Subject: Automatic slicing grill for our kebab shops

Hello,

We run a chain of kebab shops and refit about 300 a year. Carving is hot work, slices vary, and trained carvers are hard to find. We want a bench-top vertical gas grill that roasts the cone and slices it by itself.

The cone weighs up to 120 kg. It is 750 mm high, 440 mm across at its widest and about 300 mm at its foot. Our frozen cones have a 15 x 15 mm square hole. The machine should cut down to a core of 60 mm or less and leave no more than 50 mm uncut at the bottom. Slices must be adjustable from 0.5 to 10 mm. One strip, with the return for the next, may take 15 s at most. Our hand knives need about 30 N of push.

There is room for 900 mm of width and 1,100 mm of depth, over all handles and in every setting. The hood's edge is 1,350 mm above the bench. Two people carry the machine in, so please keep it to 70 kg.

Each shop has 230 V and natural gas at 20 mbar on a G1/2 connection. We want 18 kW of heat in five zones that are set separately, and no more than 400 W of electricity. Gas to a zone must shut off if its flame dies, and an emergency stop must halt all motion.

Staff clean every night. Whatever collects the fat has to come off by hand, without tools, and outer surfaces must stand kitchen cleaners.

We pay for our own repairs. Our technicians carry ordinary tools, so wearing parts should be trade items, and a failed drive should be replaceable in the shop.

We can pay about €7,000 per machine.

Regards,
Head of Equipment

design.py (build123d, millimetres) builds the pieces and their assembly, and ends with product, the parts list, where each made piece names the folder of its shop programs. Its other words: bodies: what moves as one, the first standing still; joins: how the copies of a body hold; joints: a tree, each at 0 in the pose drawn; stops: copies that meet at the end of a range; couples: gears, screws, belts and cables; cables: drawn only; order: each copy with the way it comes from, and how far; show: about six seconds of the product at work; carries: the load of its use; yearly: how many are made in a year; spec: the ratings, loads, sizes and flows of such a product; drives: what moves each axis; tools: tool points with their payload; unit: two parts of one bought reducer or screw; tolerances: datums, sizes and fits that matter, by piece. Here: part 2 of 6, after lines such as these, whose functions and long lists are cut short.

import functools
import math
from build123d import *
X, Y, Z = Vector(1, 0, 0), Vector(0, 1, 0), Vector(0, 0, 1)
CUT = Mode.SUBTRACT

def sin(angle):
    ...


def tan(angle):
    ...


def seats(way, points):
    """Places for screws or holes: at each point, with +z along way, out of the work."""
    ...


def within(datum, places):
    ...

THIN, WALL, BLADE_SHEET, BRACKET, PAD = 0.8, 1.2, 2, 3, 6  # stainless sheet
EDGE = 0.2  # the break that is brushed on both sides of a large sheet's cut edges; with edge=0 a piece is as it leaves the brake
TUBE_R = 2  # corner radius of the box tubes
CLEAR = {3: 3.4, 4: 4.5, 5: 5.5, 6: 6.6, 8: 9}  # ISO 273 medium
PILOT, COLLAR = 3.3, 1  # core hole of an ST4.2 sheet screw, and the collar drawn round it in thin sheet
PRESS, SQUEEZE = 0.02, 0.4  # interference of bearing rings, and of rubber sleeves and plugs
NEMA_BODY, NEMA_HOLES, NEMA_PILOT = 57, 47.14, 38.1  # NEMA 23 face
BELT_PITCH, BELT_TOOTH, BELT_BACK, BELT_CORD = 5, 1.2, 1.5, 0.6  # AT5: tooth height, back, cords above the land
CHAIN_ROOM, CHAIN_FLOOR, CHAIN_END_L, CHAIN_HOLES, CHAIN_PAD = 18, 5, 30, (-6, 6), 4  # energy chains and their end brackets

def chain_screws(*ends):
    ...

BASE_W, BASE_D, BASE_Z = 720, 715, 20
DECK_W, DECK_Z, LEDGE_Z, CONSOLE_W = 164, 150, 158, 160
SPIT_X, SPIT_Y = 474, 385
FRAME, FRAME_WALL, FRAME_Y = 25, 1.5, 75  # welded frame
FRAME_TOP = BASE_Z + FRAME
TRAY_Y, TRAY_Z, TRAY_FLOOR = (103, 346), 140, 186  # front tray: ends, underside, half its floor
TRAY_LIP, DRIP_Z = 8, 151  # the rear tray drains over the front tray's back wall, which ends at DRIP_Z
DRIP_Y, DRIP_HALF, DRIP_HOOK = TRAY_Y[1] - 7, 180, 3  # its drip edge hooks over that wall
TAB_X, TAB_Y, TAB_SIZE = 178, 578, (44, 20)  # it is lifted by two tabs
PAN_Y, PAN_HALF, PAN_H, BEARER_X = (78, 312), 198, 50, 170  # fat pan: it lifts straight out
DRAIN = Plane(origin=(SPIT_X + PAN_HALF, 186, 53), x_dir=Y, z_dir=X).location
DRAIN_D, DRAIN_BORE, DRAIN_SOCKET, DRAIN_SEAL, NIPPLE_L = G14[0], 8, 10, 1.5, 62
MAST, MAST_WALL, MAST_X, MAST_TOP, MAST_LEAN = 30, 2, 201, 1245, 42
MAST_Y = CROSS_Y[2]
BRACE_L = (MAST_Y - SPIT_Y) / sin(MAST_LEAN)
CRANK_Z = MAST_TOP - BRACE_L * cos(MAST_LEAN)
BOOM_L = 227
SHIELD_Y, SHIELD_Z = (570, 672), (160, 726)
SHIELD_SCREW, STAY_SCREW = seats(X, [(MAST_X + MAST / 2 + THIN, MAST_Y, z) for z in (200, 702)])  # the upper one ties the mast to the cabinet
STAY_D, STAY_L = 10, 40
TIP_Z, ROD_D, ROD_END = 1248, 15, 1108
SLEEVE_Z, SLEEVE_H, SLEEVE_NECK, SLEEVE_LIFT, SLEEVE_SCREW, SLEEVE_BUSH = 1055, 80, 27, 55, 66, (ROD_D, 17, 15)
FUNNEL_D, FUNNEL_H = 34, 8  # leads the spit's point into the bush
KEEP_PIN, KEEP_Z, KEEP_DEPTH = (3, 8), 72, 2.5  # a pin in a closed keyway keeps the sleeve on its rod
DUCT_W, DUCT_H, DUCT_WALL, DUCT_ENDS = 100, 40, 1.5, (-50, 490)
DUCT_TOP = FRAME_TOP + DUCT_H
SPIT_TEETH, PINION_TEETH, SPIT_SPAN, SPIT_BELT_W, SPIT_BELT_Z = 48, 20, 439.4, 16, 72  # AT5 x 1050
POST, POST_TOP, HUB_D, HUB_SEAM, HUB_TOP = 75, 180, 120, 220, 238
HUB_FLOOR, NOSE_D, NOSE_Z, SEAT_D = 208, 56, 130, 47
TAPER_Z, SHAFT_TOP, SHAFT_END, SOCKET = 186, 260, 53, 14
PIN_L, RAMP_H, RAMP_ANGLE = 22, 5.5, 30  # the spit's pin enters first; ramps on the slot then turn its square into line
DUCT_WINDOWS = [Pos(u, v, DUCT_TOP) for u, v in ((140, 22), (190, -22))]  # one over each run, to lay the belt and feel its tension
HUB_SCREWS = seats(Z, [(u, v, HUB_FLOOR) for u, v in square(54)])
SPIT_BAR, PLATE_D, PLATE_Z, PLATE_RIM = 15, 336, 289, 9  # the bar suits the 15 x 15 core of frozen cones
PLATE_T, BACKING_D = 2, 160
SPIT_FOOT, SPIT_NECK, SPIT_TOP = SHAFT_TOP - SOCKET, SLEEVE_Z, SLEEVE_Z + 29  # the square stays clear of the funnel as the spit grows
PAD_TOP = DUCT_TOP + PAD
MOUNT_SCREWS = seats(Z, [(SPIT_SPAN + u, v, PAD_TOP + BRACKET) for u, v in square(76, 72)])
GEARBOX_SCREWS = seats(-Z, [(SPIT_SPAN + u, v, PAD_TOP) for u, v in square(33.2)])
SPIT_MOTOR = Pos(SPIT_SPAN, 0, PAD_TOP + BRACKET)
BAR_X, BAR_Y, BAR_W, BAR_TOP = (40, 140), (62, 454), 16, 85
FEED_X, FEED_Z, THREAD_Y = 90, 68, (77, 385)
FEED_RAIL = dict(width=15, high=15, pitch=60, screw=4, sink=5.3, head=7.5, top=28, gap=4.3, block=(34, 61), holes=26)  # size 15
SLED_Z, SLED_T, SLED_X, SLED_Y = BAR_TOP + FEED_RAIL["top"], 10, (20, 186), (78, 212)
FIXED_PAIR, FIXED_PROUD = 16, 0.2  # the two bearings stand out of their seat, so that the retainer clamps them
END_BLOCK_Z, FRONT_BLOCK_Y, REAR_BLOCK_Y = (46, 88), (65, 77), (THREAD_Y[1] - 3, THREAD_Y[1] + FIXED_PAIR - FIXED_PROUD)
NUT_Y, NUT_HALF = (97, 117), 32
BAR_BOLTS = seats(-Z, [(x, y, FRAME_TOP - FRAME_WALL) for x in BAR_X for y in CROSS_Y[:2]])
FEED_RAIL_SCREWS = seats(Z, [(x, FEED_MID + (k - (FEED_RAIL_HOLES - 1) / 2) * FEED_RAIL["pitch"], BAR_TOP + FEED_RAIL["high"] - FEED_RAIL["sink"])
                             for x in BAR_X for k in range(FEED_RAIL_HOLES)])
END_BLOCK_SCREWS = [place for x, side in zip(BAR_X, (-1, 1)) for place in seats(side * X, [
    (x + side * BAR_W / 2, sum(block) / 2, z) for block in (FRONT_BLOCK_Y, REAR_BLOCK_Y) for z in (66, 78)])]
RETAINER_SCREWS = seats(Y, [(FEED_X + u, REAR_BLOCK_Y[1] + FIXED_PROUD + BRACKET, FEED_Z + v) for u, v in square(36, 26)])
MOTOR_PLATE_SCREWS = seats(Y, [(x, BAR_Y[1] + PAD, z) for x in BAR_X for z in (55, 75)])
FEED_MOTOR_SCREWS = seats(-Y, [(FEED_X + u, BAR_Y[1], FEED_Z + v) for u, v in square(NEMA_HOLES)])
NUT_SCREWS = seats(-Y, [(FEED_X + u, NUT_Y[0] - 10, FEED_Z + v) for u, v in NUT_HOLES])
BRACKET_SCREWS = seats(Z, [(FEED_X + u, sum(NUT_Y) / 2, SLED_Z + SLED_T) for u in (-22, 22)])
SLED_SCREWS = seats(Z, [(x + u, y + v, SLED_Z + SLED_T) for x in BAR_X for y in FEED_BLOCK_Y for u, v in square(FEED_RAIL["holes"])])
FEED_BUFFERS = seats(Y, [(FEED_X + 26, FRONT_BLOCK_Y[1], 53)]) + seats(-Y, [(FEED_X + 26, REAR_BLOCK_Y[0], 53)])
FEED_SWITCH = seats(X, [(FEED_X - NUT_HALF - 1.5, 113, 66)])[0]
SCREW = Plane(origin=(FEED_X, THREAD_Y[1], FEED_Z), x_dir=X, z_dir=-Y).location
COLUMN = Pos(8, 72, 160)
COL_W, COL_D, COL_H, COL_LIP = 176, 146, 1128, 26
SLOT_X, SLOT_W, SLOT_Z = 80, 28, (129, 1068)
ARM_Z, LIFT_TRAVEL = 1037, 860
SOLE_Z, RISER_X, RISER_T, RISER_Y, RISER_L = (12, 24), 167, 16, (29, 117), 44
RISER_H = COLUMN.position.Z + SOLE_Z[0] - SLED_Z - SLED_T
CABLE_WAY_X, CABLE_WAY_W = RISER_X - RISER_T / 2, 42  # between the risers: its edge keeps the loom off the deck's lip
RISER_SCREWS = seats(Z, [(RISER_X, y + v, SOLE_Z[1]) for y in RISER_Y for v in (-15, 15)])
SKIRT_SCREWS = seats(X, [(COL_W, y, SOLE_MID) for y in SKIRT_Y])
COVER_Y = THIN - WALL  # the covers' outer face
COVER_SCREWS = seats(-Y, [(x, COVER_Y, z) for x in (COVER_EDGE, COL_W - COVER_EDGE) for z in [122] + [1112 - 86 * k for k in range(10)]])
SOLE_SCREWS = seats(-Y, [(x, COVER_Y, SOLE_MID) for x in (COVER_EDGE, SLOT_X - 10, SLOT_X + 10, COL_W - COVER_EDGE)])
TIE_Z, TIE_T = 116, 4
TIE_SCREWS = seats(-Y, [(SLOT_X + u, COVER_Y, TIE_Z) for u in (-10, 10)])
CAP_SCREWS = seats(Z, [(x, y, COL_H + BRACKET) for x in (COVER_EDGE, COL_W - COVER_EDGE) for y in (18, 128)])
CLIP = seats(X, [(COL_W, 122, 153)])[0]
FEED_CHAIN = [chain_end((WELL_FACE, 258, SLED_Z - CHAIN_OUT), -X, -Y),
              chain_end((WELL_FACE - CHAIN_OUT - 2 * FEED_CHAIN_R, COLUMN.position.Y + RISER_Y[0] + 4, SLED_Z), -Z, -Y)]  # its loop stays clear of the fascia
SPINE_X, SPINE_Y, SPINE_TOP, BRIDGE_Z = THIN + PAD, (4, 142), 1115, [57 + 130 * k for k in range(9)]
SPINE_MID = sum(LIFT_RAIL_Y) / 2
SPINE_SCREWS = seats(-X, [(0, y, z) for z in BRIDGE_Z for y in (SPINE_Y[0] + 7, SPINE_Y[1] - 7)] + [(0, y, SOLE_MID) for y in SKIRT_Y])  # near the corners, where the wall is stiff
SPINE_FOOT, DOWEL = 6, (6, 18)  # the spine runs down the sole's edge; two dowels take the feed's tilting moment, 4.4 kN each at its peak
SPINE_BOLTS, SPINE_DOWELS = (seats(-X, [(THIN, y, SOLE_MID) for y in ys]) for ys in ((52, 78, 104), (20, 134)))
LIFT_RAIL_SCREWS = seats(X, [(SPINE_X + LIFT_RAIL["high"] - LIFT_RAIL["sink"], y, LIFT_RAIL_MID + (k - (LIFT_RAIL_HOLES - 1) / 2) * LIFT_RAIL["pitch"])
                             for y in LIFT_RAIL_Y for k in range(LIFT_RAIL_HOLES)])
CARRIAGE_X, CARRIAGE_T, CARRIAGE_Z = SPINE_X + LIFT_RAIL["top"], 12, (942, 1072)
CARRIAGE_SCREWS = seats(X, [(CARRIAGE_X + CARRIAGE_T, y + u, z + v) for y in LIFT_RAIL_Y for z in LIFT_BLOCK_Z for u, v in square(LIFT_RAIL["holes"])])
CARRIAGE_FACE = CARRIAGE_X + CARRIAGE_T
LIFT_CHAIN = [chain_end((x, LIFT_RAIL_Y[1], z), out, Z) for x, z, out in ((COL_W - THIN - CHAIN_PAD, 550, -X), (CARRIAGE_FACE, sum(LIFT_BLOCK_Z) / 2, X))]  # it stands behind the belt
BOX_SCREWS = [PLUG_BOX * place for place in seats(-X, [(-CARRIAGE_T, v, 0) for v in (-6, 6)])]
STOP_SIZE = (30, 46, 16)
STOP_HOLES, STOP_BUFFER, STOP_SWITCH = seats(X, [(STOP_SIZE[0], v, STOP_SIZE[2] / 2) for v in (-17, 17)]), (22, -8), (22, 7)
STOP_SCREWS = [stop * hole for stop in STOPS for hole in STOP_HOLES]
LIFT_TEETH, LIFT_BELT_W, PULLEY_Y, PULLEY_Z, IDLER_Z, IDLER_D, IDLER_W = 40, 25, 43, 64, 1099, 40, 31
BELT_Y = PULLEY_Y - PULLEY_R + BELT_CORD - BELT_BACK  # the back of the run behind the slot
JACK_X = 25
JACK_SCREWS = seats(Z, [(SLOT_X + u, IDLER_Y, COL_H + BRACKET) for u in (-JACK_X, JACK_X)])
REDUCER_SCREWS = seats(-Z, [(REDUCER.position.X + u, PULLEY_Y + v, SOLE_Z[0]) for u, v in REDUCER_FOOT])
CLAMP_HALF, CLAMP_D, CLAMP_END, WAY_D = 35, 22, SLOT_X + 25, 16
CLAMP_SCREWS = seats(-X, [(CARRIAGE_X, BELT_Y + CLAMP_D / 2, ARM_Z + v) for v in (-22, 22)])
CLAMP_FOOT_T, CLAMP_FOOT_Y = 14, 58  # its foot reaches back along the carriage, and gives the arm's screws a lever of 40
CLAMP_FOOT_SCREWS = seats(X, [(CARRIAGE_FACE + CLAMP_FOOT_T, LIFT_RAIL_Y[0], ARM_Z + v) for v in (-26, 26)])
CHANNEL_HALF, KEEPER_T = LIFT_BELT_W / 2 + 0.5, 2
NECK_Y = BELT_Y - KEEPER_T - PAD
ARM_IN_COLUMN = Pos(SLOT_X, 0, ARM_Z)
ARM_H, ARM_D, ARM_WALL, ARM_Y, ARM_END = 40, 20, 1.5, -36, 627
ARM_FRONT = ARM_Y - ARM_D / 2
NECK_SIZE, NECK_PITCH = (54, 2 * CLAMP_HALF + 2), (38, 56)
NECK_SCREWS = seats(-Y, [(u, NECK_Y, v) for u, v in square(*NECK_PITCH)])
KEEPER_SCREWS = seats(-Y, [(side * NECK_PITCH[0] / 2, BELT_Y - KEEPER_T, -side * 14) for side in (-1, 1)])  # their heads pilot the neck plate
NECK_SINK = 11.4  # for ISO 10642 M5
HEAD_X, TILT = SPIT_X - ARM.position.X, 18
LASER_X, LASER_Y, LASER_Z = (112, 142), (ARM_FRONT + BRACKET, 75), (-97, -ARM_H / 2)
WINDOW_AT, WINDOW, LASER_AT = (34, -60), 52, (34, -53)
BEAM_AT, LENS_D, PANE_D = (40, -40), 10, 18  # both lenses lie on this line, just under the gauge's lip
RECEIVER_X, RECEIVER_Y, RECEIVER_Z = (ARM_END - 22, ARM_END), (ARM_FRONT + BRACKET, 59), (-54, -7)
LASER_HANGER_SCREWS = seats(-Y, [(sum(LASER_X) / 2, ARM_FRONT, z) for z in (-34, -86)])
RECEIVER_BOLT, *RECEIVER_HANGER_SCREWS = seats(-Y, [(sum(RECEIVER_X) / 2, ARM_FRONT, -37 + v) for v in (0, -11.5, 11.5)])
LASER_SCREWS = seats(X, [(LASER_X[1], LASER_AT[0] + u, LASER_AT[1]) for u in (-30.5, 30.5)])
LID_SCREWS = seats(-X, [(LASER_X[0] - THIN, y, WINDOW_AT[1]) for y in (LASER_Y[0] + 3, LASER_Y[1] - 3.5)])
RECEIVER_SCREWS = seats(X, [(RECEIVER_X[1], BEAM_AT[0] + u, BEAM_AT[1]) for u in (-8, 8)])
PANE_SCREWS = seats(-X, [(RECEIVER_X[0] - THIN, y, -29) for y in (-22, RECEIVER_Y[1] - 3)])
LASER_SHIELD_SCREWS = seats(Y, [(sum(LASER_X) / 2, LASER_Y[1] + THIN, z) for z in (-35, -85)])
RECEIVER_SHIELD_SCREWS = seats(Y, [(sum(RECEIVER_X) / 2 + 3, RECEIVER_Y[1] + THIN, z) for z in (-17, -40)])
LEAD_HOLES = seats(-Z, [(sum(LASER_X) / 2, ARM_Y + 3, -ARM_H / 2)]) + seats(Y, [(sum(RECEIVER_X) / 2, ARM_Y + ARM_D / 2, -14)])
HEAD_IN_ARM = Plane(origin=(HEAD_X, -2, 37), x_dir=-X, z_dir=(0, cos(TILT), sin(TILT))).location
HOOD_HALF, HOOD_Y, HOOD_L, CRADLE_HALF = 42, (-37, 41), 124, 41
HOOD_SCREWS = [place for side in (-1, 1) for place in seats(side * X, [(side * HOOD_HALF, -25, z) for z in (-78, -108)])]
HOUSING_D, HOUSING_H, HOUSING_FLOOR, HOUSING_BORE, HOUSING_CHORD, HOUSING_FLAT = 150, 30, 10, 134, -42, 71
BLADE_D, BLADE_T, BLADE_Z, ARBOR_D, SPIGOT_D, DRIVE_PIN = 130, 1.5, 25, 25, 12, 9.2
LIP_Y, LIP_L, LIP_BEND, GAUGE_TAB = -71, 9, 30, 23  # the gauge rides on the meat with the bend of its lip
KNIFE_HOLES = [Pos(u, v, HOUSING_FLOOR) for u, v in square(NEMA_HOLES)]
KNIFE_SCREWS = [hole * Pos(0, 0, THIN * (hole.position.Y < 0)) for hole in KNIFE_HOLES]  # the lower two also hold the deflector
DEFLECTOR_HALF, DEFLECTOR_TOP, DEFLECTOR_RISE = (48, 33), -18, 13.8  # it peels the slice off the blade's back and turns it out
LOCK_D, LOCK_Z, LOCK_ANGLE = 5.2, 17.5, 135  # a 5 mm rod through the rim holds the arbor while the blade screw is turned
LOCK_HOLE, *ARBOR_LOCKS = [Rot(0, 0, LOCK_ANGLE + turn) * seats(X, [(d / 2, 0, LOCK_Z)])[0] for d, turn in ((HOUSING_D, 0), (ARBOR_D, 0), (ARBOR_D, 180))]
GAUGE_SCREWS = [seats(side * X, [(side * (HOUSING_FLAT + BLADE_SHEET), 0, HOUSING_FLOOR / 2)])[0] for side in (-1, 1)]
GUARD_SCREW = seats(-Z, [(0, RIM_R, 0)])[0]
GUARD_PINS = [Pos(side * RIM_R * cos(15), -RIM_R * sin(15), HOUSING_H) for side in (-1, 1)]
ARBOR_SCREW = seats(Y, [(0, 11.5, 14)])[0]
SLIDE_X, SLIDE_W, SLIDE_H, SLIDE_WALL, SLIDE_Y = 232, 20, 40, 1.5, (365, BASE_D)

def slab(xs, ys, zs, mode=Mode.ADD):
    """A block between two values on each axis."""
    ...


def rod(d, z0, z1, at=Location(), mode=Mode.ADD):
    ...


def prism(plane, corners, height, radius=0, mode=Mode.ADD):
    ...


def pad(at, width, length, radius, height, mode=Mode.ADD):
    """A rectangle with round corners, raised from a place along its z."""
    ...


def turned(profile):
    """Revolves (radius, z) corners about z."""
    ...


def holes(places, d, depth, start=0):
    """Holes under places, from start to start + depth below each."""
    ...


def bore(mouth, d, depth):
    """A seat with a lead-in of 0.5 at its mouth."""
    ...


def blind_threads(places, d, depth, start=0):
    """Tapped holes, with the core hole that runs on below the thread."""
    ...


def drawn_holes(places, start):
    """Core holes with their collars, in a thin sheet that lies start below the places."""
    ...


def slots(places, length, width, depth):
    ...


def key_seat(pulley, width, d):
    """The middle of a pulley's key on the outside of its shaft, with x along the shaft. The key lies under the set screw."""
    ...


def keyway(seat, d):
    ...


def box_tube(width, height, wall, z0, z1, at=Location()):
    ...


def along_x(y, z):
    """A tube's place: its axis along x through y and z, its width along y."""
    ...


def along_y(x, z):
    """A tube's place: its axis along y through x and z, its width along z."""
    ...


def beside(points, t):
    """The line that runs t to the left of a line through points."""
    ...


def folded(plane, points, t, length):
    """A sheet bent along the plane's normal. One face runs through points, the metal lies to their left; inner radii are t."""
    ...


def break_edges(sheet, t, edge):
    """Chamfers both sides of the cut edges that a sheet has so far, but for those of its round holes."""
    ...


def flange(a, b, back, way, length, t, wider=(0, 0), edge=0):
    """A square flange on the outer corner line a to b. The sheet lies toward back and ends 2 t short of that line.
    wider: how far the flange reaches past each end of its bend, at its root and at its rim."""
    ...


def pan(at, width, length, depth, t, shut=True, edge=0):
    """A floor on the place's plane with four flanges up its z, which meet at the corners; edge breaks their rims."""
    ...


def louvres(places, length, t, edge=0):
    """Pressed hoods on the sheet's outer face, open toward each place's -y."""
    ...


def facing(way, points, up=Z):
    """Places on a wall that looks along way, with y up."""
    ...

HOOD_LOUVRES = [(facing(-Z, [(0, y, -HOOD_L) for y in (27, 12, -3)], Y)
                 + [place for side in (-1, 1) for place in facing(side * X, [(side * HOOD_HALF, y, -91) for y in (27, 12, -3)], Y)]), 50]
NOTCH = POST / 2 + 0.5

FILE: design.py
def make_rear_tray(edge=EDGE):
    half, y0, y1 = SLIDE_X - SLIDE_W / 2 - 1, DRIP_Y + 2 * THIN, BASE_D - 10
    with BuildPart() as tray:
        folded(Plane.XZ.offset(-y1), [(SPIT_X - half, LEDGE_Z + TRAY_LIP), (SPIT_X - half, LEDGE_Z), (SPIT_X + half, LEDGE_Z), (SPIT_X + half, LEDGE_Z + TRAY_LIP)], THIN, y1 - y0)
        break_edges(tray, THIN, edge)
        flange((SPIT_X - half + 2 * THIN, y1 + 2 * THIN, LEDGE_Z), (SPIT_X + half - 2 * THIN, y1 + 2 * THIN, LEDGE_Z), -Y, Z, TRAY_LIP, THIN, (THIN, THIN), edge)  # corners welded tight
        for side in (-1, 1):  # front lips: the fat leaves only over the drip edge
            flange(*[(SPIT_X + side * x, DRIP_Y, LEDGE_Z) for x in (DRIP_HALF + 2, half - 2 * THIN)], Y, Z, TRAY_LIP, THIN, (THIN, THIN), edge)
        flange(*[(SPIT_X + side * DRIP_HALF, DRIP_Y, LEDGE_Z + THIN) for side in (-1, 1)], Y, -Z, LEDGE_Z + THIN - DRIP_Z + DRIP_HOOK, THIN, edge=edge)
        slab((SPIT_X - NOTCH, SPIT_X + NOTCH), (DRIP_Y, SPIT_Y + NOTCH), (TRAY_Z, LEDGE_Z + THIN), CUT)
    return tray.part


def make_tray_collar():
    front = DRIP_Y + 2 * THIN - SPIT_Y
    with BuildPart() as collar:  # keeps the fat from the notch
        folded(Plane.XY.offset(LEDGE_Z + THIN), [(-NOTCH, front), (-NOTCH, NOTCH), (NOTCH, NOTCH), (NOTCH, front)], THIN, TRAY_LIP)
    return collar.part


def make_tray_tab():
    with BuildPart() as tab:
        with BuildSketch(Plane.YZ) as outline:
            Rectangle(*TAB_SIZE, align=(Align.CENTER, Align.MIN))
            fillet(outline.vertices().group_by(Axis.Y)[-1], 4)
        extrude(amount=WALL / 2, both=True)
    return tab.part


def make_fat_pan(edge=EDGE):
    with BuildPart() as tray:
        pan(Pos(SPIT_X, sum(PAN_Y) / 2, FRAME_TOP), 2 * PAN_HALF, PAN_Y[1] - PAN_Y[0], PAN_H, THIN, edge=edge)  # corners welded tight
        holes([DRAIN], DRAIN_BORE, THIN)
    return tray.part


# ======== Mast and spit holder

def make_mast_post():
    with BuildPart() as post:
        box_tube(MAST, MAST, MAST_WALL, FRAME_TOP, CRANK_Z + MAST)
        split(bisect_by=Plane(Pos(0, 0, CRANK_Z) * Rot(MAST_LEAN / 2, 0, 0)), keep=Keep.BOTTOM)
        low, high = within(Pos(-MAST_X, -MAST_Y, 0), (SHIELD_SCREW, STAY_SCREW))
        holes([low], PILOT, 4)
        holes([high], CLEAR[5], 4)
        holes([high], STAY_D + 0.2, 4, MAST - 3)
    return post.part


def make_mast_brace():
    with BuildPart() as brace:
        box_tube(MAST, MAST, MAST_WALL, -MAST, BRACE_L + MAST)
        split(bisect_by=Plane(Rot(-MAST_LEAN / 2, 0, 0)), keep=Keep.TOP)
        split(bisect_by=Plane(Pos(0, 0, BRACE_L) * Rot(0, 45, 0)), keep=Keep.BOTTOM)
    return brace.part


def make_mast_boom():
    with BuildPart() as boom:
        box_tube(MAST, MAST, MAST_WALL, -MAST, BOOM_L)
        split(bisect_by=Plane(Rot(0, -45, 0)), keep=Keep.TOP)
    return boom.part


def make_mast_cap():
    with BuildPart() as cap:
        pad(Location(), MAST, MAST, TUBE_R, BRACKET)
    return cap.part


def make_mast_tip():
    root = MAST_X + BOOM_L + BRACKET - SPIT_X
    with BuildPart() as tip:
        with BuildSketch():
            Circle(12)
            Rectangle(-root, 24, align=(Align.MAX, Align.CENTER))
            Circle(6.1, mode=CUT)
        extrude(amount=PAD)
    return tip.part


ROD_COLLAR = SLEEVE_Z + SLEEVE_H + SLEEVE_LIFT - ROD_END
ROD_L = TIP_Z + PAD - ROD_END
TOP_ROD = [(0, 0), (ROD_D / 2 - 1, 0), (ROD_D / 2, 1), (ROD_D / 2, ROD_COLLAR), (9, ROD_COLLAR), (9, ROD_COLLAR + 4), (7, ROD_COLLAR + 6),
           (7, ROD_L - PAD), (6, ROD_L - PAD), (6, ROD_L - 0.5), (5.5, ROD_L), (0, ROD_L)]


ROD_KEYWAY = ([Plane(origin=(0, ROD_D / 2, SLEEVE_Z + KEEP_Z + (SLEEVE_LIFT + 1) / 2 - ROD_END), x_dir=Z, z_dir=Y).location],
              SLEEVE_LIFT + 1 + KEEP_PIN[0], KEEP_PIN[0] + 0.2, KEEP_DEPTH)  # place, length, width, depth


def make_top_rod():
    with BuildPart() as part:
        turned(TOP_ROD)
        slots(*ROD_KEYWAY)
    return part.part


SLEEVE_BORE, BUSH_SEAT = ROD_D + 0.1, (SLEEVE_BUSH[1] - PRESS) / 2
BUSH_TOP = FUNNEL_H + SLEEVE_BUSH[2]
SLEEVE = [(FUNNEL_D / 2, 0), (21.5, 0), (22.5, 1), (22.5, 44), (21.5, 45), (SLEEVE_NECK / 2, 45), (SLEEVE_NECK / 2, SLEEVE_H - 1), (SLEEVE_NECK / 2 - 1, SLEEVE_H), (SLEEVE_BORE / 2 + 0.5, SLEEVE_H),
          (SLEEVE_BORE / 2, SLEEVE_H - 0.5), (SLEEVE_BORE / 2, BUSH_TOP), (BUSH_SEAT, BUSH_TOP), (BUSH_SEAT, FUNNEL_H)]
SLEEVE_CLAMP = Plane(origin=(-SLEEVE_NECK / 2, 0, SLEEVE_SCREW), x_dir=Z, z_dir=-X).location
SLEEVE_PIN = seats(Y, [(0, SLEEVE_NECK / 2, KEEP_Z)])[0]


def make_holder_sleeve():
    with BuildPart() as sleeve:
        turned(SLEEVE)
        holes([SLEEVE_CLAMP], 6, 9)
        holes([SLEEVE_PIN], KEEP_PIN[0], 9)
    return sleeve.part


def make_heat_shield(edge=EDGE):
    x = MAST_X + MAST / 2 + THIN
    with BuildPart() as shield:
        folded(Plane.XY.offset(SHIELD_Z[0]), [(x - 19, SHIELD_Y[0]), (x, SHIELD_Y[0]), (x, SHIELD_Y[1])], THIN, SHIELD_Z[1] - SHIELD_Z[0])
        prism(Plane.YZ.offset(x - 2), [(SHIELD_Y[1] - 12, SHIELD_Z[1]), (SHIELD_Y[1], SHIELD_Z[1] - 12), (SHIELD_Y[1], SHIELD_Z[1])], 3, mode=CUT)
        holes([SHIELD_SCREW], CLEAR[4], THIN)
        holes([STAY_SCREW], CLEAR[5], THIN)
        break_edges(shield, THIN, edge)
    return shield.part


# ======== Spit, and its drive

def make_belt_duct():
    with BuildPart() as duct:
        box_tube(DUCT_W, DUCT_H, DUCT_WALL, *DUCT_ENDS, along_x(0, FRAME_TOP + DUCT_H / 2))
        holes([Pos(0, 0, DUCT_TOP)], 28, 3)
        holes([Pos(SPIT_SPAN, 0, DUCT_TOP), *DUCT_WINDOWS], 45, 3)
    return duct.part


def make_hub_post():
    with BuildPart() as post:
        box_tube(POST, POST, DUCT_WALL, DUCT_TOP, POST_TOP - PAD)
    return post.part


def make_post_plate():
    with BuildPart() as plate:
        pad(Pos(0, 0, POST_TOP), POST, POST, TUBE_R, -PAD)
        holes([Pos(0, 0, POST_TOP)], NOSE_D + 0.3, PAD)
        holes(HUB_SCREWS, 6, 40)
    return plate.part


def make_motor_pad():
    with BuildPart() as plate:
        pad(Pos(SPIT_SPAN, 0, DUCT_TOP), 94, 90, 8, PAD)
        holes([Pos(SPIT_SPAN, 0, PAD_TOP)], 68, PAD)
        holes(MOUNT_SCREWS, 5, 12)
    return plate.part


def make_motor_mount():
    with BuildPart() as plate:
        pad(SPIT_MOTOR, 100, 90, 8, -BRACKET)
        holes([SPIT_MOTOR], 35.2, BRACKET)
        holes(GEARBOX_SCREWS, CLEAR[5], BRACKET)
        slots(MOUNT_SCREWS, 13.5, CLEAR[5], BRACKET)  # the motor slides to tension the belt
    return plate.part


HUB_SEAT = (SEAT_D - PRESS) / 2
HUB_HOUSING = [(HUB_SEAT + 0.5, NOSE_Z), (NOSE_D / 2 - 1, NOSE_Z), (NOSE_D / 2, NOSE_Z + 1), (NOSE_D / 2, POST_TOP), (HUB_D / 2 - 1, POST_TOP), (HUB_D / 2, POST_TOP + 1),
               (HUB_D / 2, HUB_SEAM - 3.5), (HUB_D / 2 - 2.5, HUB_SEAM - 1), (56, HUB_SEAM - 1), (56, HUB_SEAM + 4), (53, HUB_SEAM + 4), (53, HUB_FLOOR), (HUB_SEAT + 0.5, HUB_FLOOR), (HUB_SEAT, HUB_FLOOR - 0.5),
               (HUB_SEAT, TAPER_Z), (21, TAPER_Z), (21, NOSE_Z + 12), (HUB_SEAT, NOSE_Z + 12), (HUB_SEAT, NOSE_Z + 0.5)]


def make_hub_housing():
    with BuildPart() as housing:
        turned(HUB_HOUSING)
        holes(HUB_SCREWS, CLEAR[6], HUB_FLOOR - POST_TOP)
    return housing.part


CAP_SEAT, CAP_BORE, CAP_RING_Z = HUB_SEAM + 10, 30.1, HUB_SEAM + 13.3
HUB_CAP = [(57, HUB_SEAM), (HUB_D / 2, HUB_SEAM), (HUB_D / 2, HUB_TOP - 1.5), (HUB_D / 2 - 1.5, HUB_TOP), (55, HUB_TOP), (55, HUB_TOP - 2), (CAP_BORE / 2, HUB_TOP - 2),
           (CAP_BORE / 2, CAP_SEAT + 0.5), (CAP_BORE / 2 + 0.5, CAP_SEAT), (57, CAP_SEAT)]


def make_hub_cap():
    with BuildPart() as cap:
        turned(HUB_CAP)  # its skirt sheds the fat; the fingers hook under it, and lift it off its O-ring
    return cap.part


LOCK_THREAD = (NOSE_Z - 11, NOSE_Z + 1)  # M25 x 1.5
PULLEY_TOP = SPIT_BELT_Z + SPIT_BELT_W / 2 + 2  # the pulley lies against a shoulder here
HUB_SHAFT = [(0, SHAFT_END), (9, SHAFT_END), (10, SHAFT_END + 1), (10, PULLEY_TOP), (11.3, PULLEY_TOP), (11.3, LOCK_THREAD[0]), (12.5, LOCK_THREAD[0] + 1.2),
             (12.5, TAPER_Z - 2), (12.5 + PRESS / 2, TAPER_Z), (12.5 + PRESS / 2, TAPER_Z + 15), (15, TAPER_Z + 15), (16, TAPER_Z + 16),
             (16, CAP_SEAT), (15, CAP_SEAT), (15, SHAFT_TOP - 1), (14, SHAFT_TOP), (SPIT_BAR / 2, SHAFT_TOP), (SPIT_BAR / 2, SPIT_FOOT), (6.1, SPIT_FOOT - 2),
             (6.1, SPIT_FOOT - PIN_L - 2), (0, SPIT_FOOT - PIN_L - 2)]
RING_GROOVE, HUB_KEY = (26.5, CAP_RING_Z - 1.35, CAP_RING_Z + 1.35), key_seat(Pos(0, 0, SPIT_BELT_Z), SPIT_BELT_W, 20)  # O-ring 26.5 x 2, squeezed by a tenth
FLANK = SPIT_BAR / 2 + 0.1


def make_hub_shaft():
    with BuildPart() as shaft:
        turned(HUB_SHAFT)
        ear = [(FLANK, SPIT_FOOT), (FLANK, SHAFT_TOP - RAMP_H), (FLANK + RAMP_H * tan(RAMP_ANGLE), SHAFT_TOP)]
        prism(Plane.YZ.offset(-20), ear + [(-y, z) for y, z in ear[::-1]], 40, mode=CUT)  # the spit's flats stand in this slot
        rod(32, *RING_GROOVE[1:], mode=CUT)
        rod(*RING_GROOVE)
        rod(2 * HUB_SHAFT[-2][0], HUB_SHAFT[-2][1], SHAFT_TOP, mode=CUT)
        keyway(HUB_KEY, 20)
    return shaft.part


SPIT_PIN = [(0, SPIT_FOOT - PIN_L), (2, SPIT_FOOT - PIN_L), (6, SPIT_FOOT - PIN_L + 6), (6, SPIT_FOOT), (0, SPIT_FOOT)]
SPIT_POINT = [(0, SPIT_TOP), (1.5, SPIT_TOP), (7.4, SPIT_TOP - 7), (7.4, SPIT_NECK), (0, SPIT_NECK)]


def make_spit():
    with BuildPart() as spit:
        slab((-SPIT_BAR / 2, SPIT_BAR / 2), (-SPIT_BAR / 2, SPIT_BAR / 2), (SPIT_FOOT, SPIT_NECK))
        turned(SPIT_PIN)
        turned(SPIT_POINT)
    return spit.part


BOSS_SQUARE, BOSS_Z = SPIT_BAR + 0.2, PLATE_Z - BRACKET
PLATE_BOSS = [(7.5, BOSS_Z - 24), (15, BOSS_Z - 24), (16, BOSS_Z - 23), (16, BOSS_Z - 14), (20, BOSS_Z - 10), (40, BOSS_Z - 4), (40, BOSS_Z), (7.5, BOSS_Z)]


def make_plate_boss():
    with BuildPart() as boss:
        turned(PLATE_BOSS)
        slab((-BOSS_SQUARE / 2, BOSS_SQUARE / 2), (-BOSS_SQUARE / 2, BOSS_SQUARE / 2), (BOSS_Z - 24, BOSS_Z), CUT)
    return boss.part


PLATE_HOLE, PLATE_SLOPE = 24, 65
PLATE_SECTION, PLATE_BEND = [(PLATE_HOLE / 2, 0), (PLATE_D / 2 - PLATE_RIM / tan(PLATE_SLOPE), 0), (PLATE_D / 2, PLATE_RIM)], 5


def make_plate_backing():
    with BuildPart() as disc:
        rod(BACKING_D, BOSS_Z, PLATE_Z)
        rod(PLATE_HOLE, BOSS_Z, PLATE_Z, mode=CUT)
    return disc.part


def make_meat_plate():
    outer, inner = PLATE_SECTION, beside(PLATE_SECTION, PLATE_T)
    with BuildPart() as plate:
        with BuildSketch(Plane.XZ) as section:
            Polygon(*outer, *[(p.X, p.Y) for p in inner[::-1]], align=None)
            fillet(section.vertices().sort_by_distance(inner[1])[0], PLATE_BEND)
            fillet(section.vertices().sort_by_distance((*outer[1], 0))[0], PLATE_BEND + PLATE_T)
            chamfer(section.vertices().sort_by(Axis.X)[-2:], EDGE)
        revolve(axis=Axis.Z)
    return plate.part


# ======== Feed axis

def make_feed_bar(side):
    x = BAR_X[side]
    with BuildPart() as bar:
        slab((x - BAR_W / 2, x + BAR_W / 2), BAR_Y, (FRAME_TOP, BAR_TOP))
        blind_threads(FEED_RAIL_SCREWS, 4, 9, FEED_RAIL["high"] - FEED_RAIL["sink"])
        blind_threads(BAR_BOLTS, 6, 11, FRAME_WALL)
        blind_threads(MOTOR_PLATE_SCREWS, 5, 12, PAD)
        holes(END_BLOCK_SCREWS, CLEAR[5], BAR_W)
        holes([FEED_SWITCH], 8, 30)  # M8 x 1
    return bar.part


def make_left_feed_bar():
    return make_feed_bar(0)


def make_right_feed_bar():
    return make_feed_bar(1)


END_BLOCK_X = (BAR_X[0] + BAR_W / 2, BAR_X[1] - BAR_W / 2)
FLOATING_SEAT, FIXED_SEAT = 26, 28


def make_floating_block():
    with BuildPart() as block:
        slab(END_BLOCK_X, FRONT_BLOCK_Y, END_BLOCK_Z)
        bore(seats(-Y, [(FEED_X, FRONT_BLOCK_Y[0], FEED_Z)])[0], FLOATING_SEAT, 12)  # H7: the outer ring slides as the screw grows
        blind_threads(END_BLOCK_SCREWS, 5, 11, BAR_W)
        holes(FEED_BUFFERS[:1], 4, 12)
    return block.part


def make_fixed_block():
    with BuildPart() as block:
        slab(END_BLOCK_X, REAR_BLOCK_Y, END_BLOCK_Z)
        bore(seats(Y, [(FEED_X, REAR_BLOCK_Y[1], FEED_Z)])[0], FIXED_SEAT, FIXED_PAIR - FIXED_PROUD)
        rod(23, 0, 4, SCREW, CUT)
        blind_threads(END_BLOCK_SCREWS, 5, 11, BAR_W)
        blind_threads(RETAINER_SCREWS, 4, 9, BRACKET + FIXED_PROUD)
        holes(FEED_BUFFERS[1:], 4, 19)
    return block.part


def make_bearing_retainer():
    with BuildPart() as plate:
        pad(SCREW * Pos(0, 0, -FIXED_PAIR), 48, 40, 4, -BRACKET)
        rod(24, -20, -16, SCREW, CUT)
        holes(RETAINER_SCREWS, CLEAR[4], BRACKET)
    return plate.part


def make_feed_motor_plate():
    face = seats(Y, [(FEED_X, BAR_Y[1] + PAD, FEED_Z)])
    with BuildPart() as plate:
        pad(facing(Y, [(FEED_X, BAR_Y[1], FEED_Z)])[0], 120, 62, 4, PAD)
        holes(face, NEMA_PILOT + 0.2, PAD)
        holes(FEED_MOTOR_SCREWS, CLEAR[4], PAD)
        holes(MOTOR_PLATE_SCREWS, CLEAR[5], PAD)
    return plate.part


NUT_SEAT = 28.1


def make_nut_bracket():
    with BuildPart() as bracket:
        slab((FEED_X - NUT_HALF, FEED_X + NUT_HALF), NUT_Y, (END_BLOCK_Z[0] + 1, SLED_Z))
        bore(seats(-Y, [(FEED_X, NUT_Y[0], FEED_Z)])[0], NUT_SEAT, 22)
        blind_threads(NUT_SCREWS, 5, 12, 10)
        blind_threads(BRACKET_SCREWS, 5, 12, SLED_T)
    return bracket.part


def make_feed_sled():
    with BuildPart() as sled:
        pad(Pos(sum(SLED_X) / 2, sum(SLED_Y) / 2, SLED_Z), SLED_X[1] - SLED_X[0], SLED_Y[1] - SLED_Y[0], 4, SLED_T)
        pad(Pos(SLED_X[1], sum(SLED_Y) / 2, SLED_Z), 2 * (SLED_X[1] - COLUMN.position.X - CABLE_WAY_X), CABLE_WAY_W, 5, SLED_T, CUT)  # cable way
        pad(Pos(FEED_X, 162, SLED_Z), 50, 70, 10, SLED_T, CUT)
        holes(SLED_SCREWS, CLEAR[4], SLED_T)
        holes(BRACKET_SCREWS, CLEAR[5], SLED_T)
        holes(within(COLUMN, RISER_SCREWS), 8, 80)
        holes(chain_screws(FEED_CHAIN[1]), 4, SLED_T, CHAIN_FLOOR)
    return sled.part


def make_chain_pad():
    with BuildPart() as plate:
        pad(Location(), CHAIN_END_L, 20, 3, -CHAIN_PAD)
        holes(chain_screws(Location()), 4, CHAIN_PAD, CHAIN_FLOOR)
    return plate.part


def make_riser():
    with BuildPart() as riser:
        slab((-RISER_T / 2, RISER_T / 2), (-RISER_L / 2, RISER_L / 2), (-RISER_H, 0))
        holes(within(Pos(-RISER_X, -RISER_Y[0], -SOLE_Z[1]), RISER_SCREWS[:2]), CLEAR[8], RISER_H)
    return riser.part


# ======== Column, and the lift axis inside it

def make_column_sole():
    left, right, front, rear = SPINE_X, COL_W - THIN, 2 * THIN, COL_D - 2 * THIN
    with BuildPart() as sole:
        prism(Plane.XY.offset(SOLE_Z[0]), [(left + 2, front), (COL_LIP + 1, front), (COL_LIP + 2, THIN), (COL_W - COL_LIP - 2, THIN), (COL_W - COL_LIP - 1, front), (right - 2, front), (right, front + 2),
                                           (right, rear - 2), (right - 2, rear), (left + 2, rear), (left, rear - 2), (left, front + 2)], SOLE_Z[1] - SOLE_Z[0])
        pad(Pos(right, COL_D / 2, SOLE_Z[0]), 2 * (right - CABLE_WAY_X), CABLE_WAY_W, 5, 12, CUT)  # cable way
        pad(Pos(68, 108, SOLE_Z[0]), 80, 40, 10, 12, CUT)  # air comes in here
        holes(RISER_SCREWS, CLEAR[8], 12)
        holes(REDUCER_SCREWS, CLEAR[5], 12)
        blind_threads(SPINE_BOLTS, 5, 15, PAD)
        holes(SPINE_DOWELS, DOWEL[0], DOWEL[1] - PAD + 2, PAD)
        blind_threads(SKIRT_SCREWS, 4, 9, THIN)
        blind_threads(SOLE_SCREWS, 4, 9, WALL)
    return sole.part


def make_column_wall(x, inward, back, edge):
    """One half of the column; the two lap at the back."""
    with BuildPart() as body:
        folded(Plane.XY, [(COL_W / 2 + inward * 8, back), (x, back), (x, THIN), (x + inward * COL_LIP, THIN)][::inward], THIN, COL_H - 2 * THIN)
        break_edges(body, THIN, edge)
        flange((x, 4, COL_H), (x, COL_D - 4, COL_H), -Z, inward * X, 22, THIN)
        for places, start in ((COVER_SCREWS, WALL), (CAP_SCREWS, BRACKET)):
            drawn_holes([place for place in places if abs(place.position.X - x) < COL_LIP], start)
        holes([SOLE_SCREWS[0], SOLE_SCREWS[3], *SKIRT_SCREWS, *SPINE_SCREWS, CLIP], CLEAR[4], 3)
    return body.part


def make_left_column_wall(edge=EDGE):
    return make_column_wall(0, 1, COL_D, edge)


def make_right_column_wall(edge=EDGE):
    return make_column_wall(COL_W, -1, COL_D - THIN, edge)


def make_column_cover(corner, seam, edge):
    with BuildPart() as cover:
        slab((corner, seam), (COVER_Y, THIN), (0, COL_H))
        slab((SLOT_X - SLOT_W / 2, SLOT_X + SLOT_W / 2), (COVER_Y, THIN), SLOT_Z, CUT)
        break_edges(cover, WALL, edge)
        holes(COVER_SCREWS + SOLE_SCREWS + TIE_SCREWS, CLEAR[4], WALL)
    return cover.part


def make_left_cover(edge=EDGE):
    return make_column_cover(0, SLOT_X - 0.2, edge)


def make_right_cover(edge=EDGE):
    return make_column_cover(COL_W, SLOT_X + 0.2, edge)


def make_cover_tie():
    with BuildPart() as tie:
        pad(facing(Y, [(SLOT_X, THIN, TIE_Z)])[0], 40, 20, 3, TIE_T)
        holes(TIE_SCREWS, 4, 6)
    return tie.part


def make_column_cap():
    with BuildPart() as cap:
        pad(Pos(COL_W / 2, COL_D / 2, COL_H), COL_W, COL_D, 1.5, BRACKET)
        holes(CAP_SCREWS, CLEAR[4], BRACKET)
        holes(JACK_SCREWS, CLEAR[5], BRACKET)
    return cap.part


def make_spine():
    with BuildPart() as spine:  # precision-rolled plate: the rails' seat
        slab((THIN, SPINE_X), SPINE_Y, (SPINE_FOOT, SPINE_TOP))
        for low, high in zip(BRIDGE_Z, BRIDGE_Z[1:]):
            for y, width in ((SPINE_MID, 46), (26, 26)):
                pad(facing(X, [(THIN, y, (low + high) / 2)])[0], width, high - low - 30, 10, PAD, CUT)
        holes(LIFT_RAIL_SCREWS, 3, 20)
        holes(SPINE_SCREWS, 4, 10)
        holes(STOP_SCREWS, 5, 40)
        holes(SPINE_DOWELS, DOWEL[0], PAD)
        with Locations(*SPINE_BOLTS):
            CounterSinkHole(CLEAR[5] / 2, NECK_SINK / 2, PAD, 90)
    return spine.part


def make_stop_block():
    with BuildPart() as block:
        Box(*STOP_SIZE, align=(Align.MIN, Align.CENTER, Align.MIN))
        holes(STOP_HOLES, CLEAR[5], STOP_SIZE[0])
        holes([Pos(*STOP_BUFFER, STOP_SIZE[2])], 4, STOP_SIZE[2])
        holes([Pos(*STOP_SWITCH, STOP_SIZE[2])], 8, STOP_SIZE[2])  # M8 x 1
    return block.part


def make_lift_carriage():
    with BuildPart() as plate:
        pad(facing(X, [(CARRIAGE_X, (BELT_Y + 138) / 2, sum(CARRIAGE_Z) / 2)])[0], 138 - BELT_Y, CARRIAGE_Z[1] - CARRIAGE_Z[0], 3, CARRIAGE_T)
        pad(facing(X, [(CARRIAGE_X, SPINE_MID, 1020)])[0], 26, 68, 10, CARRIAGE_T, CUT)
        holes(BOX_SCREWS, CLEAR[4], CARRIAGE_T)
        holes(chain_screws(LIFT_CHAIN[1]), 4, CARRIAGE_T, CHAIN_FLOOR)
        holes(CLAMP_FOOT_SCREWS, 6, CARRIAGE_T, CLAMP_FOOT_T)
        holes(CARRIAGE_SCREWS, CLEAR[3], CARRIAGE_T)
        holes(CLAMP_SCREWS, CLEAR[6], CARRIAGE_T)
    return plate.part


CLAMP_GROOVES = (facing(-Y, [(SLOT_X, BELT_Y, ARM_Z + side * BELT_PITCH * (k + 0.5)) for side in (-1, 1) for k in range(2, 7)]),
                 LIFT_BELT_W + 4, 3.4, BELT_BACK + BELT_TOOTH + 0.1)  # places, length, width, depth
CLAMP_WAY = (facing(-Y, [(SLOT_X - 10, BELT_Y, ARM_Z)])[0], WAY_D + 20, WAY_D)  # the leads and their plugs pass, wide of the belt's return run


def make_belt_clamp():
    heights = (ARM_Z - CLAMP_HALF, ARM_Z + CLAMP_HALF)
    with BuildPart() as clamp:
        slab((CARRIAGE_FACE, CLAMP_END), (BELT_Y, BELT_Y + CLAMP_D), heights)
        slab((CARRIAGE_FACE, CARRIAGE_FACE + CLAMP_FOOT_T), (BELT_Y, CLAMP_FOOT_Y), heights)
        slab((SLOT_X - CHANNEL_HALF, SLOT_X + CHANNEL_HALF), (BELT_Y, BELT_Y + BELT_BACK), heights, CUT)
        slots(*CLAMP_GROOVES)  # take the teeth of the belt's two ends
        slots([CLAMP_WAY[0]], *CLAMP_WAY[1:], CLAMP_D)
        holes(within(ARM_IN_COLUMN, NECK_SCREWS), 5, CLAMP_D, PAD + KEEPER_T)
        holes(within(ARM_IN_COLUMN, KEEPER_SCREWS), 4, CLAMP_D, KEEPER_T)
        blind_threads(CLAMP_SCREWS, 6, 16, CARRIAGE_T)
        holes(CLAMP_FOOT_SCREWS, CLEAR[6], CLAMP_FOOT_T)
        holes([screw for screw in CARRIAGE_SCREWS if screw.position.Y < CLAMP_FOOT_Y], 7, CLAMP_FOOT_T, -CLAMP_FOOT_T)  # room for the carriage's screws
    return clamp.part


def make_belt_keeper():
    face = facing(-Y, [(0, BELT_Y - KEEPER_T, 0)])[0]
    with BuildPart() as plate:  # holds the belt's ends in the clamp while the arm is off
        pad(face, *NECK_SIZE, 3, -KEEPER_T)
        holes([face], WAY_D, KEEPER_T)
        holes(KEEPER_SCREWS, 4.1, KEEPER_T)
        holes(NECK_SCREWS, CLEAR[5], KEEPER_T, PAD)
    return plate.part


IDLER_SEAT = 28 - PRESS

IDLER_ROLL = [(IDLER_SEAT / 2 + 0.5, -IDLER_W / 2), (23, -IDLER_W / 2), (23, 2 - IDLER_W / 2), (IDLER_D / 2, 2 - IDLER_W / 2), (IDLER_D / 2, IDLER_W / 2 - 2), (23, IDLER_W / 2 - 2), (23, IDLER_W / 2),
              (IDLER_SEAT / 2 + 0.5, IDLER_W / 2), (IDLER_SEAT / 2, IDLER_W / 2 - 0.5), (IDLER_SEAT / 2, IDLER_W / 2 - 8), (12, IDLER_W / 2 - 8), (12, 8 - IDLER_W / 2),
              (IDLER_SEAT / 2, 8 - IDLER_W / 2), (IDLER_SEAT / 2, 0.5 - IDLER_W / 2)]


def make_idler():
    with BuildPart() as idler:
        turned(IDLER_ROLL)
    return idler.part


AXLE_HALF = [(0, 32), (5, 32), (5.5, 31.5), (5.5, 19), (6, 18.5), (6, IDLER_W / 2 + 1.1), (5.75, IDLER_W / 2 + 1.1), (5.75, IDLER_W / 2), (6, IDLER_W / 2)]  # DIN 471 groove
IDLER_AXLE = [(r, -z) for r, z in AXLE_HALF] + AXLE_HALF[::-1]


def make_idler_axle():
    with BuildPart() as axle:
        turned(IDLER_AXLE)
        holes(seats(X, [(5.5, 0, z) for z in (-JACK_X, JACK_X)]), 5, 11)  # it hangs on two screws that tension the belt
    return axle.part


# ======== Arm

def make_neck_plate():
    face = facing(-Y, [(0, NECK_Y, 0)])[0]
    with BuildPart() as plate:
        pad(face, *NECK_SIZE, 3, -PAD)
        holes(KEEPER_SCREWS, 7.2, PAD, -PAD)
        holes([face], WAY_D, PAD)
        with Locations(*NECK_SCREWS):
            CounterSinkHole(CLEAR[5] / 2, NECK_SINK / 2, PAD, 90)
    return plate.part


def make_neck_tube():
    with BuildPart() as tube:
        box_tube(ARM_H, ARM_D, ARM_WALL, ARM_Y + ARM_D / 2, NECK_Y, along_y(0, 0))
    return tube.part


ARM_START = -ARM_D / 2


def make_inner_arm():
    with BuildPart() as tube:
        box_tube(ARM_D, ARM_H, ARM_WALL, ARM_START, HEAD_X - CRADLE_HALF, along_x(ARM_Y, 0))
        holes(seats(Y, [(0, ARM_Y + ARM_D / 2, 0)]), WAY_D, 3)
        holes(LEAD_HOLES[:1], 7, 3)
    return tube.part


def make_outer_arm():
    with BuildPart() as tube:
        box_tube(ARM_D, ARM_H, ARM_WALL, HEAD_X + CRADLE_HALF, ARM_END, along_x(ARM_Y, 0))
        holes(LEAD_HOLES[1:], 7, 3)
    return tube.part


def make_tube_cap():
    with BuildPart() as cap:
        pad(Location(), ARM_D, ARM_H, TUBE_R, WALL)
    return cap.part


def make_hanger(xs, bottom, screws, bolt=None):
    with BuildPart() as hanger:
        slab(xs, (ARM_FRONT, ARM_FRONT + BRACKET), (bottom, -ARM_H / 2))
        holes(screws, CLEAR[4], BRACKET)
        if bolt:
            holes([bolt], CLEAR[6], BRACKET)
    return hanger.part


def make_laser_hanger():
    return make_hanger(LASER_X, LASER_Z[0], LASER_HANGER_SCREWS)


def make_receiver_hanger():
    return make_hanger(RECEIVER_X, RECEIVER_Z[0], RECEIVER_HANGER_SCREWS, RECEIVER_BOLT)


LASER_ROOM = (facing(-X, [(LASER_X[0], 15.5, sum(LASER_Z) / 2)])[0], 105, 69, 6.5, 27)  # place, length, height, corner, depth
LASER_PORT = (facing(X, [(LASER_X[1], *WINDOW_AT)])[0], WINDOW, WINDOW, 3.5, 3)


def make_laser_housing():
    with BuildPart() as housing:
        slab(LASER_X, LASER_Y, LASER_Z)
        for *shape, depth in (LASER_ROOM, LASER_PORT):
            pad(*shape, -depth, CUT)
        holes(LASER_HANGER_SCREWS, 4, 7, BRACKET)
        blind_threads(LID_SCREWS, 3, 7, THIN)
        holes(LASER_SHIELD_SCREWS, 3, 10)
        holes(LASER_SCREWS, CLEAR[3], 3)
        holes([LEAD_HOLES[0] * Rot(180, 0, 0)], 7, 11)
    return housing.part


def make_laser_lid():
    with BuildPart() as lid:
        slab((LASER_X[0] - THIN, LASER_X[0]), LASER_Y, LASER_Z)
        holes(LID_SCREWS, CLEAR[3], THIN)
    return lid.part


RECEIVER_ROOM = (facing(-X, [(RECEIVER_X[0], 17.5, sum(RECEIVER_Z) / 2)])[0], 71, 41, 4.5, 19)
PANE = along_x(*BEAM_AT) * Pos(0, 0, RECEIVER_X[0])


def make_receiver_housing():
    with BuildPart() as housing:
        slab(RECEIVER_X, RECEIVER_Y, RECEIVER_Z)
        slab(RECEIVER_X, (RECEIVER_Y[0], ARM_Y + ARM_D / 2), (-ARM_H / 2, 0), CUT)  # it sits under and behind the arm
        pad(*RECEIVER_ROOM[:4], -RECEIVER_ROOM[4], CUT)
        blind_threads(RECEIVER_HANGER_SCREWS, 4, 7, BRACKET)
        blind_threads([RECEIVER_BOLT], 6, 11, BRACKET)
        blind_threads(PANE_SCREWS, 3, 7, THIN)
        holes(RECEIVER_SHIELD_SCREWS, 3, 10)
        holes(RECEIVER_SCREWS, CLEAR[3], 3)
        holes([LEAD_HOLES[1] * Rot(180, 0, 0)], 7, 13)
    return housing.part


def make_receiver_lid():
    with BuildPart() as lid:
        slab((RECEIVER_X[0] - THIN, RECEIVER_X[0]), (ARM_Y + ARM_D / 2, RECEIVER_Y[1]), RECEIVER_Z)
        holes(PANE_SCREWS, CLEAR[3], THIN)
        holes([PANE], PANE_D - 4, THIN)
    return lid.part


def make_sensor_shield(xs, y, top, bottom, screws):
    with BuildPart() as shield:
        folded(Plane.YZ.offset(xs[0]), [(y - 7, bottom - 9), (y, bottom - 2), (y, top)], THIN, xs[1] - xs[0])
        holes(screws, CLEAR[3], THIN)
    return shield.part


def make_laser_shield():
    return make_sensor_shield((LASER_X[0], LASER_X[1] + 42), LASER_Y[1] + THIN, LASER_Z[1], LASER_Z[0], LASER_SHIELD_SCREWS)


def make_receiver_shield():
    return make_sensor_shield((RECEIVER_X[0] - 14, RECEIVER_X[1]), RECEIVER_Y[1] + THIN, RECEIVER_Z[1], RECEIVER_Z[0], RECEIVER_SHIELD_SCREWS)


# ======== Knife head

CRADLE_WAYS = within(HEAD_IN_ARM.inverse(), [seats(side * X, [(HEAD_X + side * CRADLE_HALF, ARM_Y, 6)])[0] for side in (-1, 1)])
CRADLE_TOP, CRADLE_L = 34, 118


def make_cradle():
    with BuildPart() as cradle:
        folded(Plane.YZ.offset(BRACKET - CRADLE_HALF), [(CRADLE_TOP, 0), (HOOD_Y[0], 0), (HOOD_Y[0], -CRADLE_L)], BRACKET, 2 * (CRADLE_HALF - BRACKET))
        holes([Location()], NEMA_PILOT + 0.1, BRACKET)
        holes(KNIFE_HOLES, CLEAR[4], BRACKET, HOUSING_FLOOR)
    return cradle.part


def make_cradle_cheek():
    low = HOOD_Y[0]
    with BuildPart() as cheek:
        prism(Plane.YZ.offset(CRADLE_HALF - BRACKET), [(low, 0), (CRADLE_TOP, 0), (CRADLE_TOP, -26), (6, -64), (-14, -64), (-14, -CRADLE_L), (low, -CRADLE_L),
                                                       (low, -72), (low - 12, -60), (low - 12, -36), (low, -24)], BRACKET, 2)
        holes(HOOD_SCREWS, 3, 5)
        holes(CRADLE_WAYS, WAY_D, BRACKET)
    return cheek.part


def make_motor_cover(edge=EDGE):
    low, top = HOOD_Y
    with BuildPart() as cover:
        folded(Plane.XY.offset(2 * THIN - HOOD_L), [(HOOD_HALF, low), (HOOD_HALF, top), (-HOOD_HALF, top), (-HOOD_HALF, low)], THIN, HOOD_L - 2 * THIN - 0.5)
        slab((-HOOD_HALF, HOOD_HALF), (low, 1), (-62, -27), CUT)  # drops over the arm
        break_edges(cover, THIN, edge)
        flange((2 * THIN - HOOD_HALF, top, -HOOD_L), (HOOD_HALF - 2 * THIN, top, -HOOD_L), Z, -Y, top - low, THIN, edge=edge)
        holes(HOOD_SCREWS, CLEAR[3], THIN)
        louvres(*HOOD_LOUVRES, THIN, edge)
    return cover.part


SEAL_SEAT, GAUGE_GROOVE = 35, GAUGE_TAB + 0.2
BLADE_HOUSING = [(ARBOR_D / 2 + 1, -1.2), (NEMA_PILOT / 2 - 0.3, -1.2), (NEMA_PILOT / 2, -0.9), (NEMA_PILOT / 2, 0), (HOUSING_D / 2 - 2.5, 0), (HOUSING_D / 2, 1.5), (HOUSING_D / 2, HOUSING_H), (HOUSING_BORE / 2, HOUSING_H),
                 (HOUSING_BORE / 2, HOUSING_FLOOR), (20, HOUSING_FLOOR), (SEAL_SEAT / 2 + 0.5, HOUSING_FLOOR), (SEAL_SEAT / 2, HOUSING_FLOOR - 0.5), (SEAL_SEAT / 2, 3), (ARBOR_D / 2 + 1, 3)]


def make_blade_housing():
    with BuildPart() as housing:
        turned(BLADE_HOUSING)
        slab((-80, 80), (-80, HOUSING_CHORD), (-2, HOUSING_H), CUT)  # the slices fall through here
        for side in (-1, 1):
            slab((side * HOUSING_FLAT, side * 80), (-GAUGE_GROOVE / 2, GAUGE_GROOVE / 2), (0, HOUSING_H), CUT)  # guides a tab of the gauge
        holes(KNIFE_HOLES, CLEAR[4], HOUSING_FLOOR)
        holes([LOCK_HOLE], LOCK_D, 12)
        blind_threads(GAUGE_SCREWS, 5, 12, BLADE_SHEET)
        holes([GUARD_SCREW], 4.2, HOUSING_H)
        holes(GUARD_PINS, 3, 9)
    return housing.part


def make_deflector():
    (root, tip), length = DEFLECTOR_HALF, DEFLECTOR_RISE / sin(45)
    ramp = Plane(origin=(0, HOUSING_CHORD, HOUSING_FLOOR), x_dir=-X, z_dir=Y + Z)
    with BuildPart() as sheet:
        folded(Plane.YZ.offset(-root), [(HOUSING_CHORD - DEFLECTOR_RISE, HOUSING_FLOOR + DEFLECTOR_RISE), (HOUSING_CHORD, HOUSING_FLOOR), (DEFLECTOR_TOP, HOUSING_FLOOR)], THIN, 2 * root)
        for side in (-1, 1):  # it follows the blade's rim
            prism(ramp, [(side * root, 3), (side * root, length), (side * tip, length)], THIN, mode=CUT)
        holes(KNIFE_SCREWS, CLEAR[4], THIN)
    return sheet.part


ARBOR_FLOOR = 18.5
ARBOR = [(4.5, 0.5), (ARBOR_D / 2 - 0.5, 0.5), (ARBOR_D / 2, 1), (ARBOR_D / 2, BLADE_Z - 1), (ARBOR_D / 2 - 0.5, BLADE_Z), (SPIGOT_D / 2 - 0.02, BLADE_Z), (SPIGOT_D / 2 - 0.02, BLADE_Z + 1),
         (SPIGOT_D / 2 - 0.3, BLADE_Z + 1.3), (3, BLADE_Z + 1.3), (3, ARBOR_FLOOR), (4.01, ARBOR_FLOOR), (4.01, 1)]


def make_arbor():
    with BuildPart() as arbor:
        turned(ARBOR)
        holes([ARBOR_SCREW], 4, 10, -1)
        holes([Pos(DRIVE_PIN, 0, BLADE_Z)], 3, 7)
        holes(ARBOR_LOCKS, LOCK_D, 5)
    return arbor.part


BLADE_EDGE = [(BLADE_D / 2 - 8, 0), (BLADE_D / 2, BLADE_T)]  # the bevel is ground right out to the edge


def make_blade():
    with BuildPart() as blade:
        turned([(SPIGOT_D / 2 + 0.02, 0), *BLADE_EDGE, (SPIGOT_D / 2 + 0.02, BLADE_T)])
        holes([Pos(DRIVE_PIN, 0, BLADE_T)], 3.2, BLADE_T)
    return blade.part
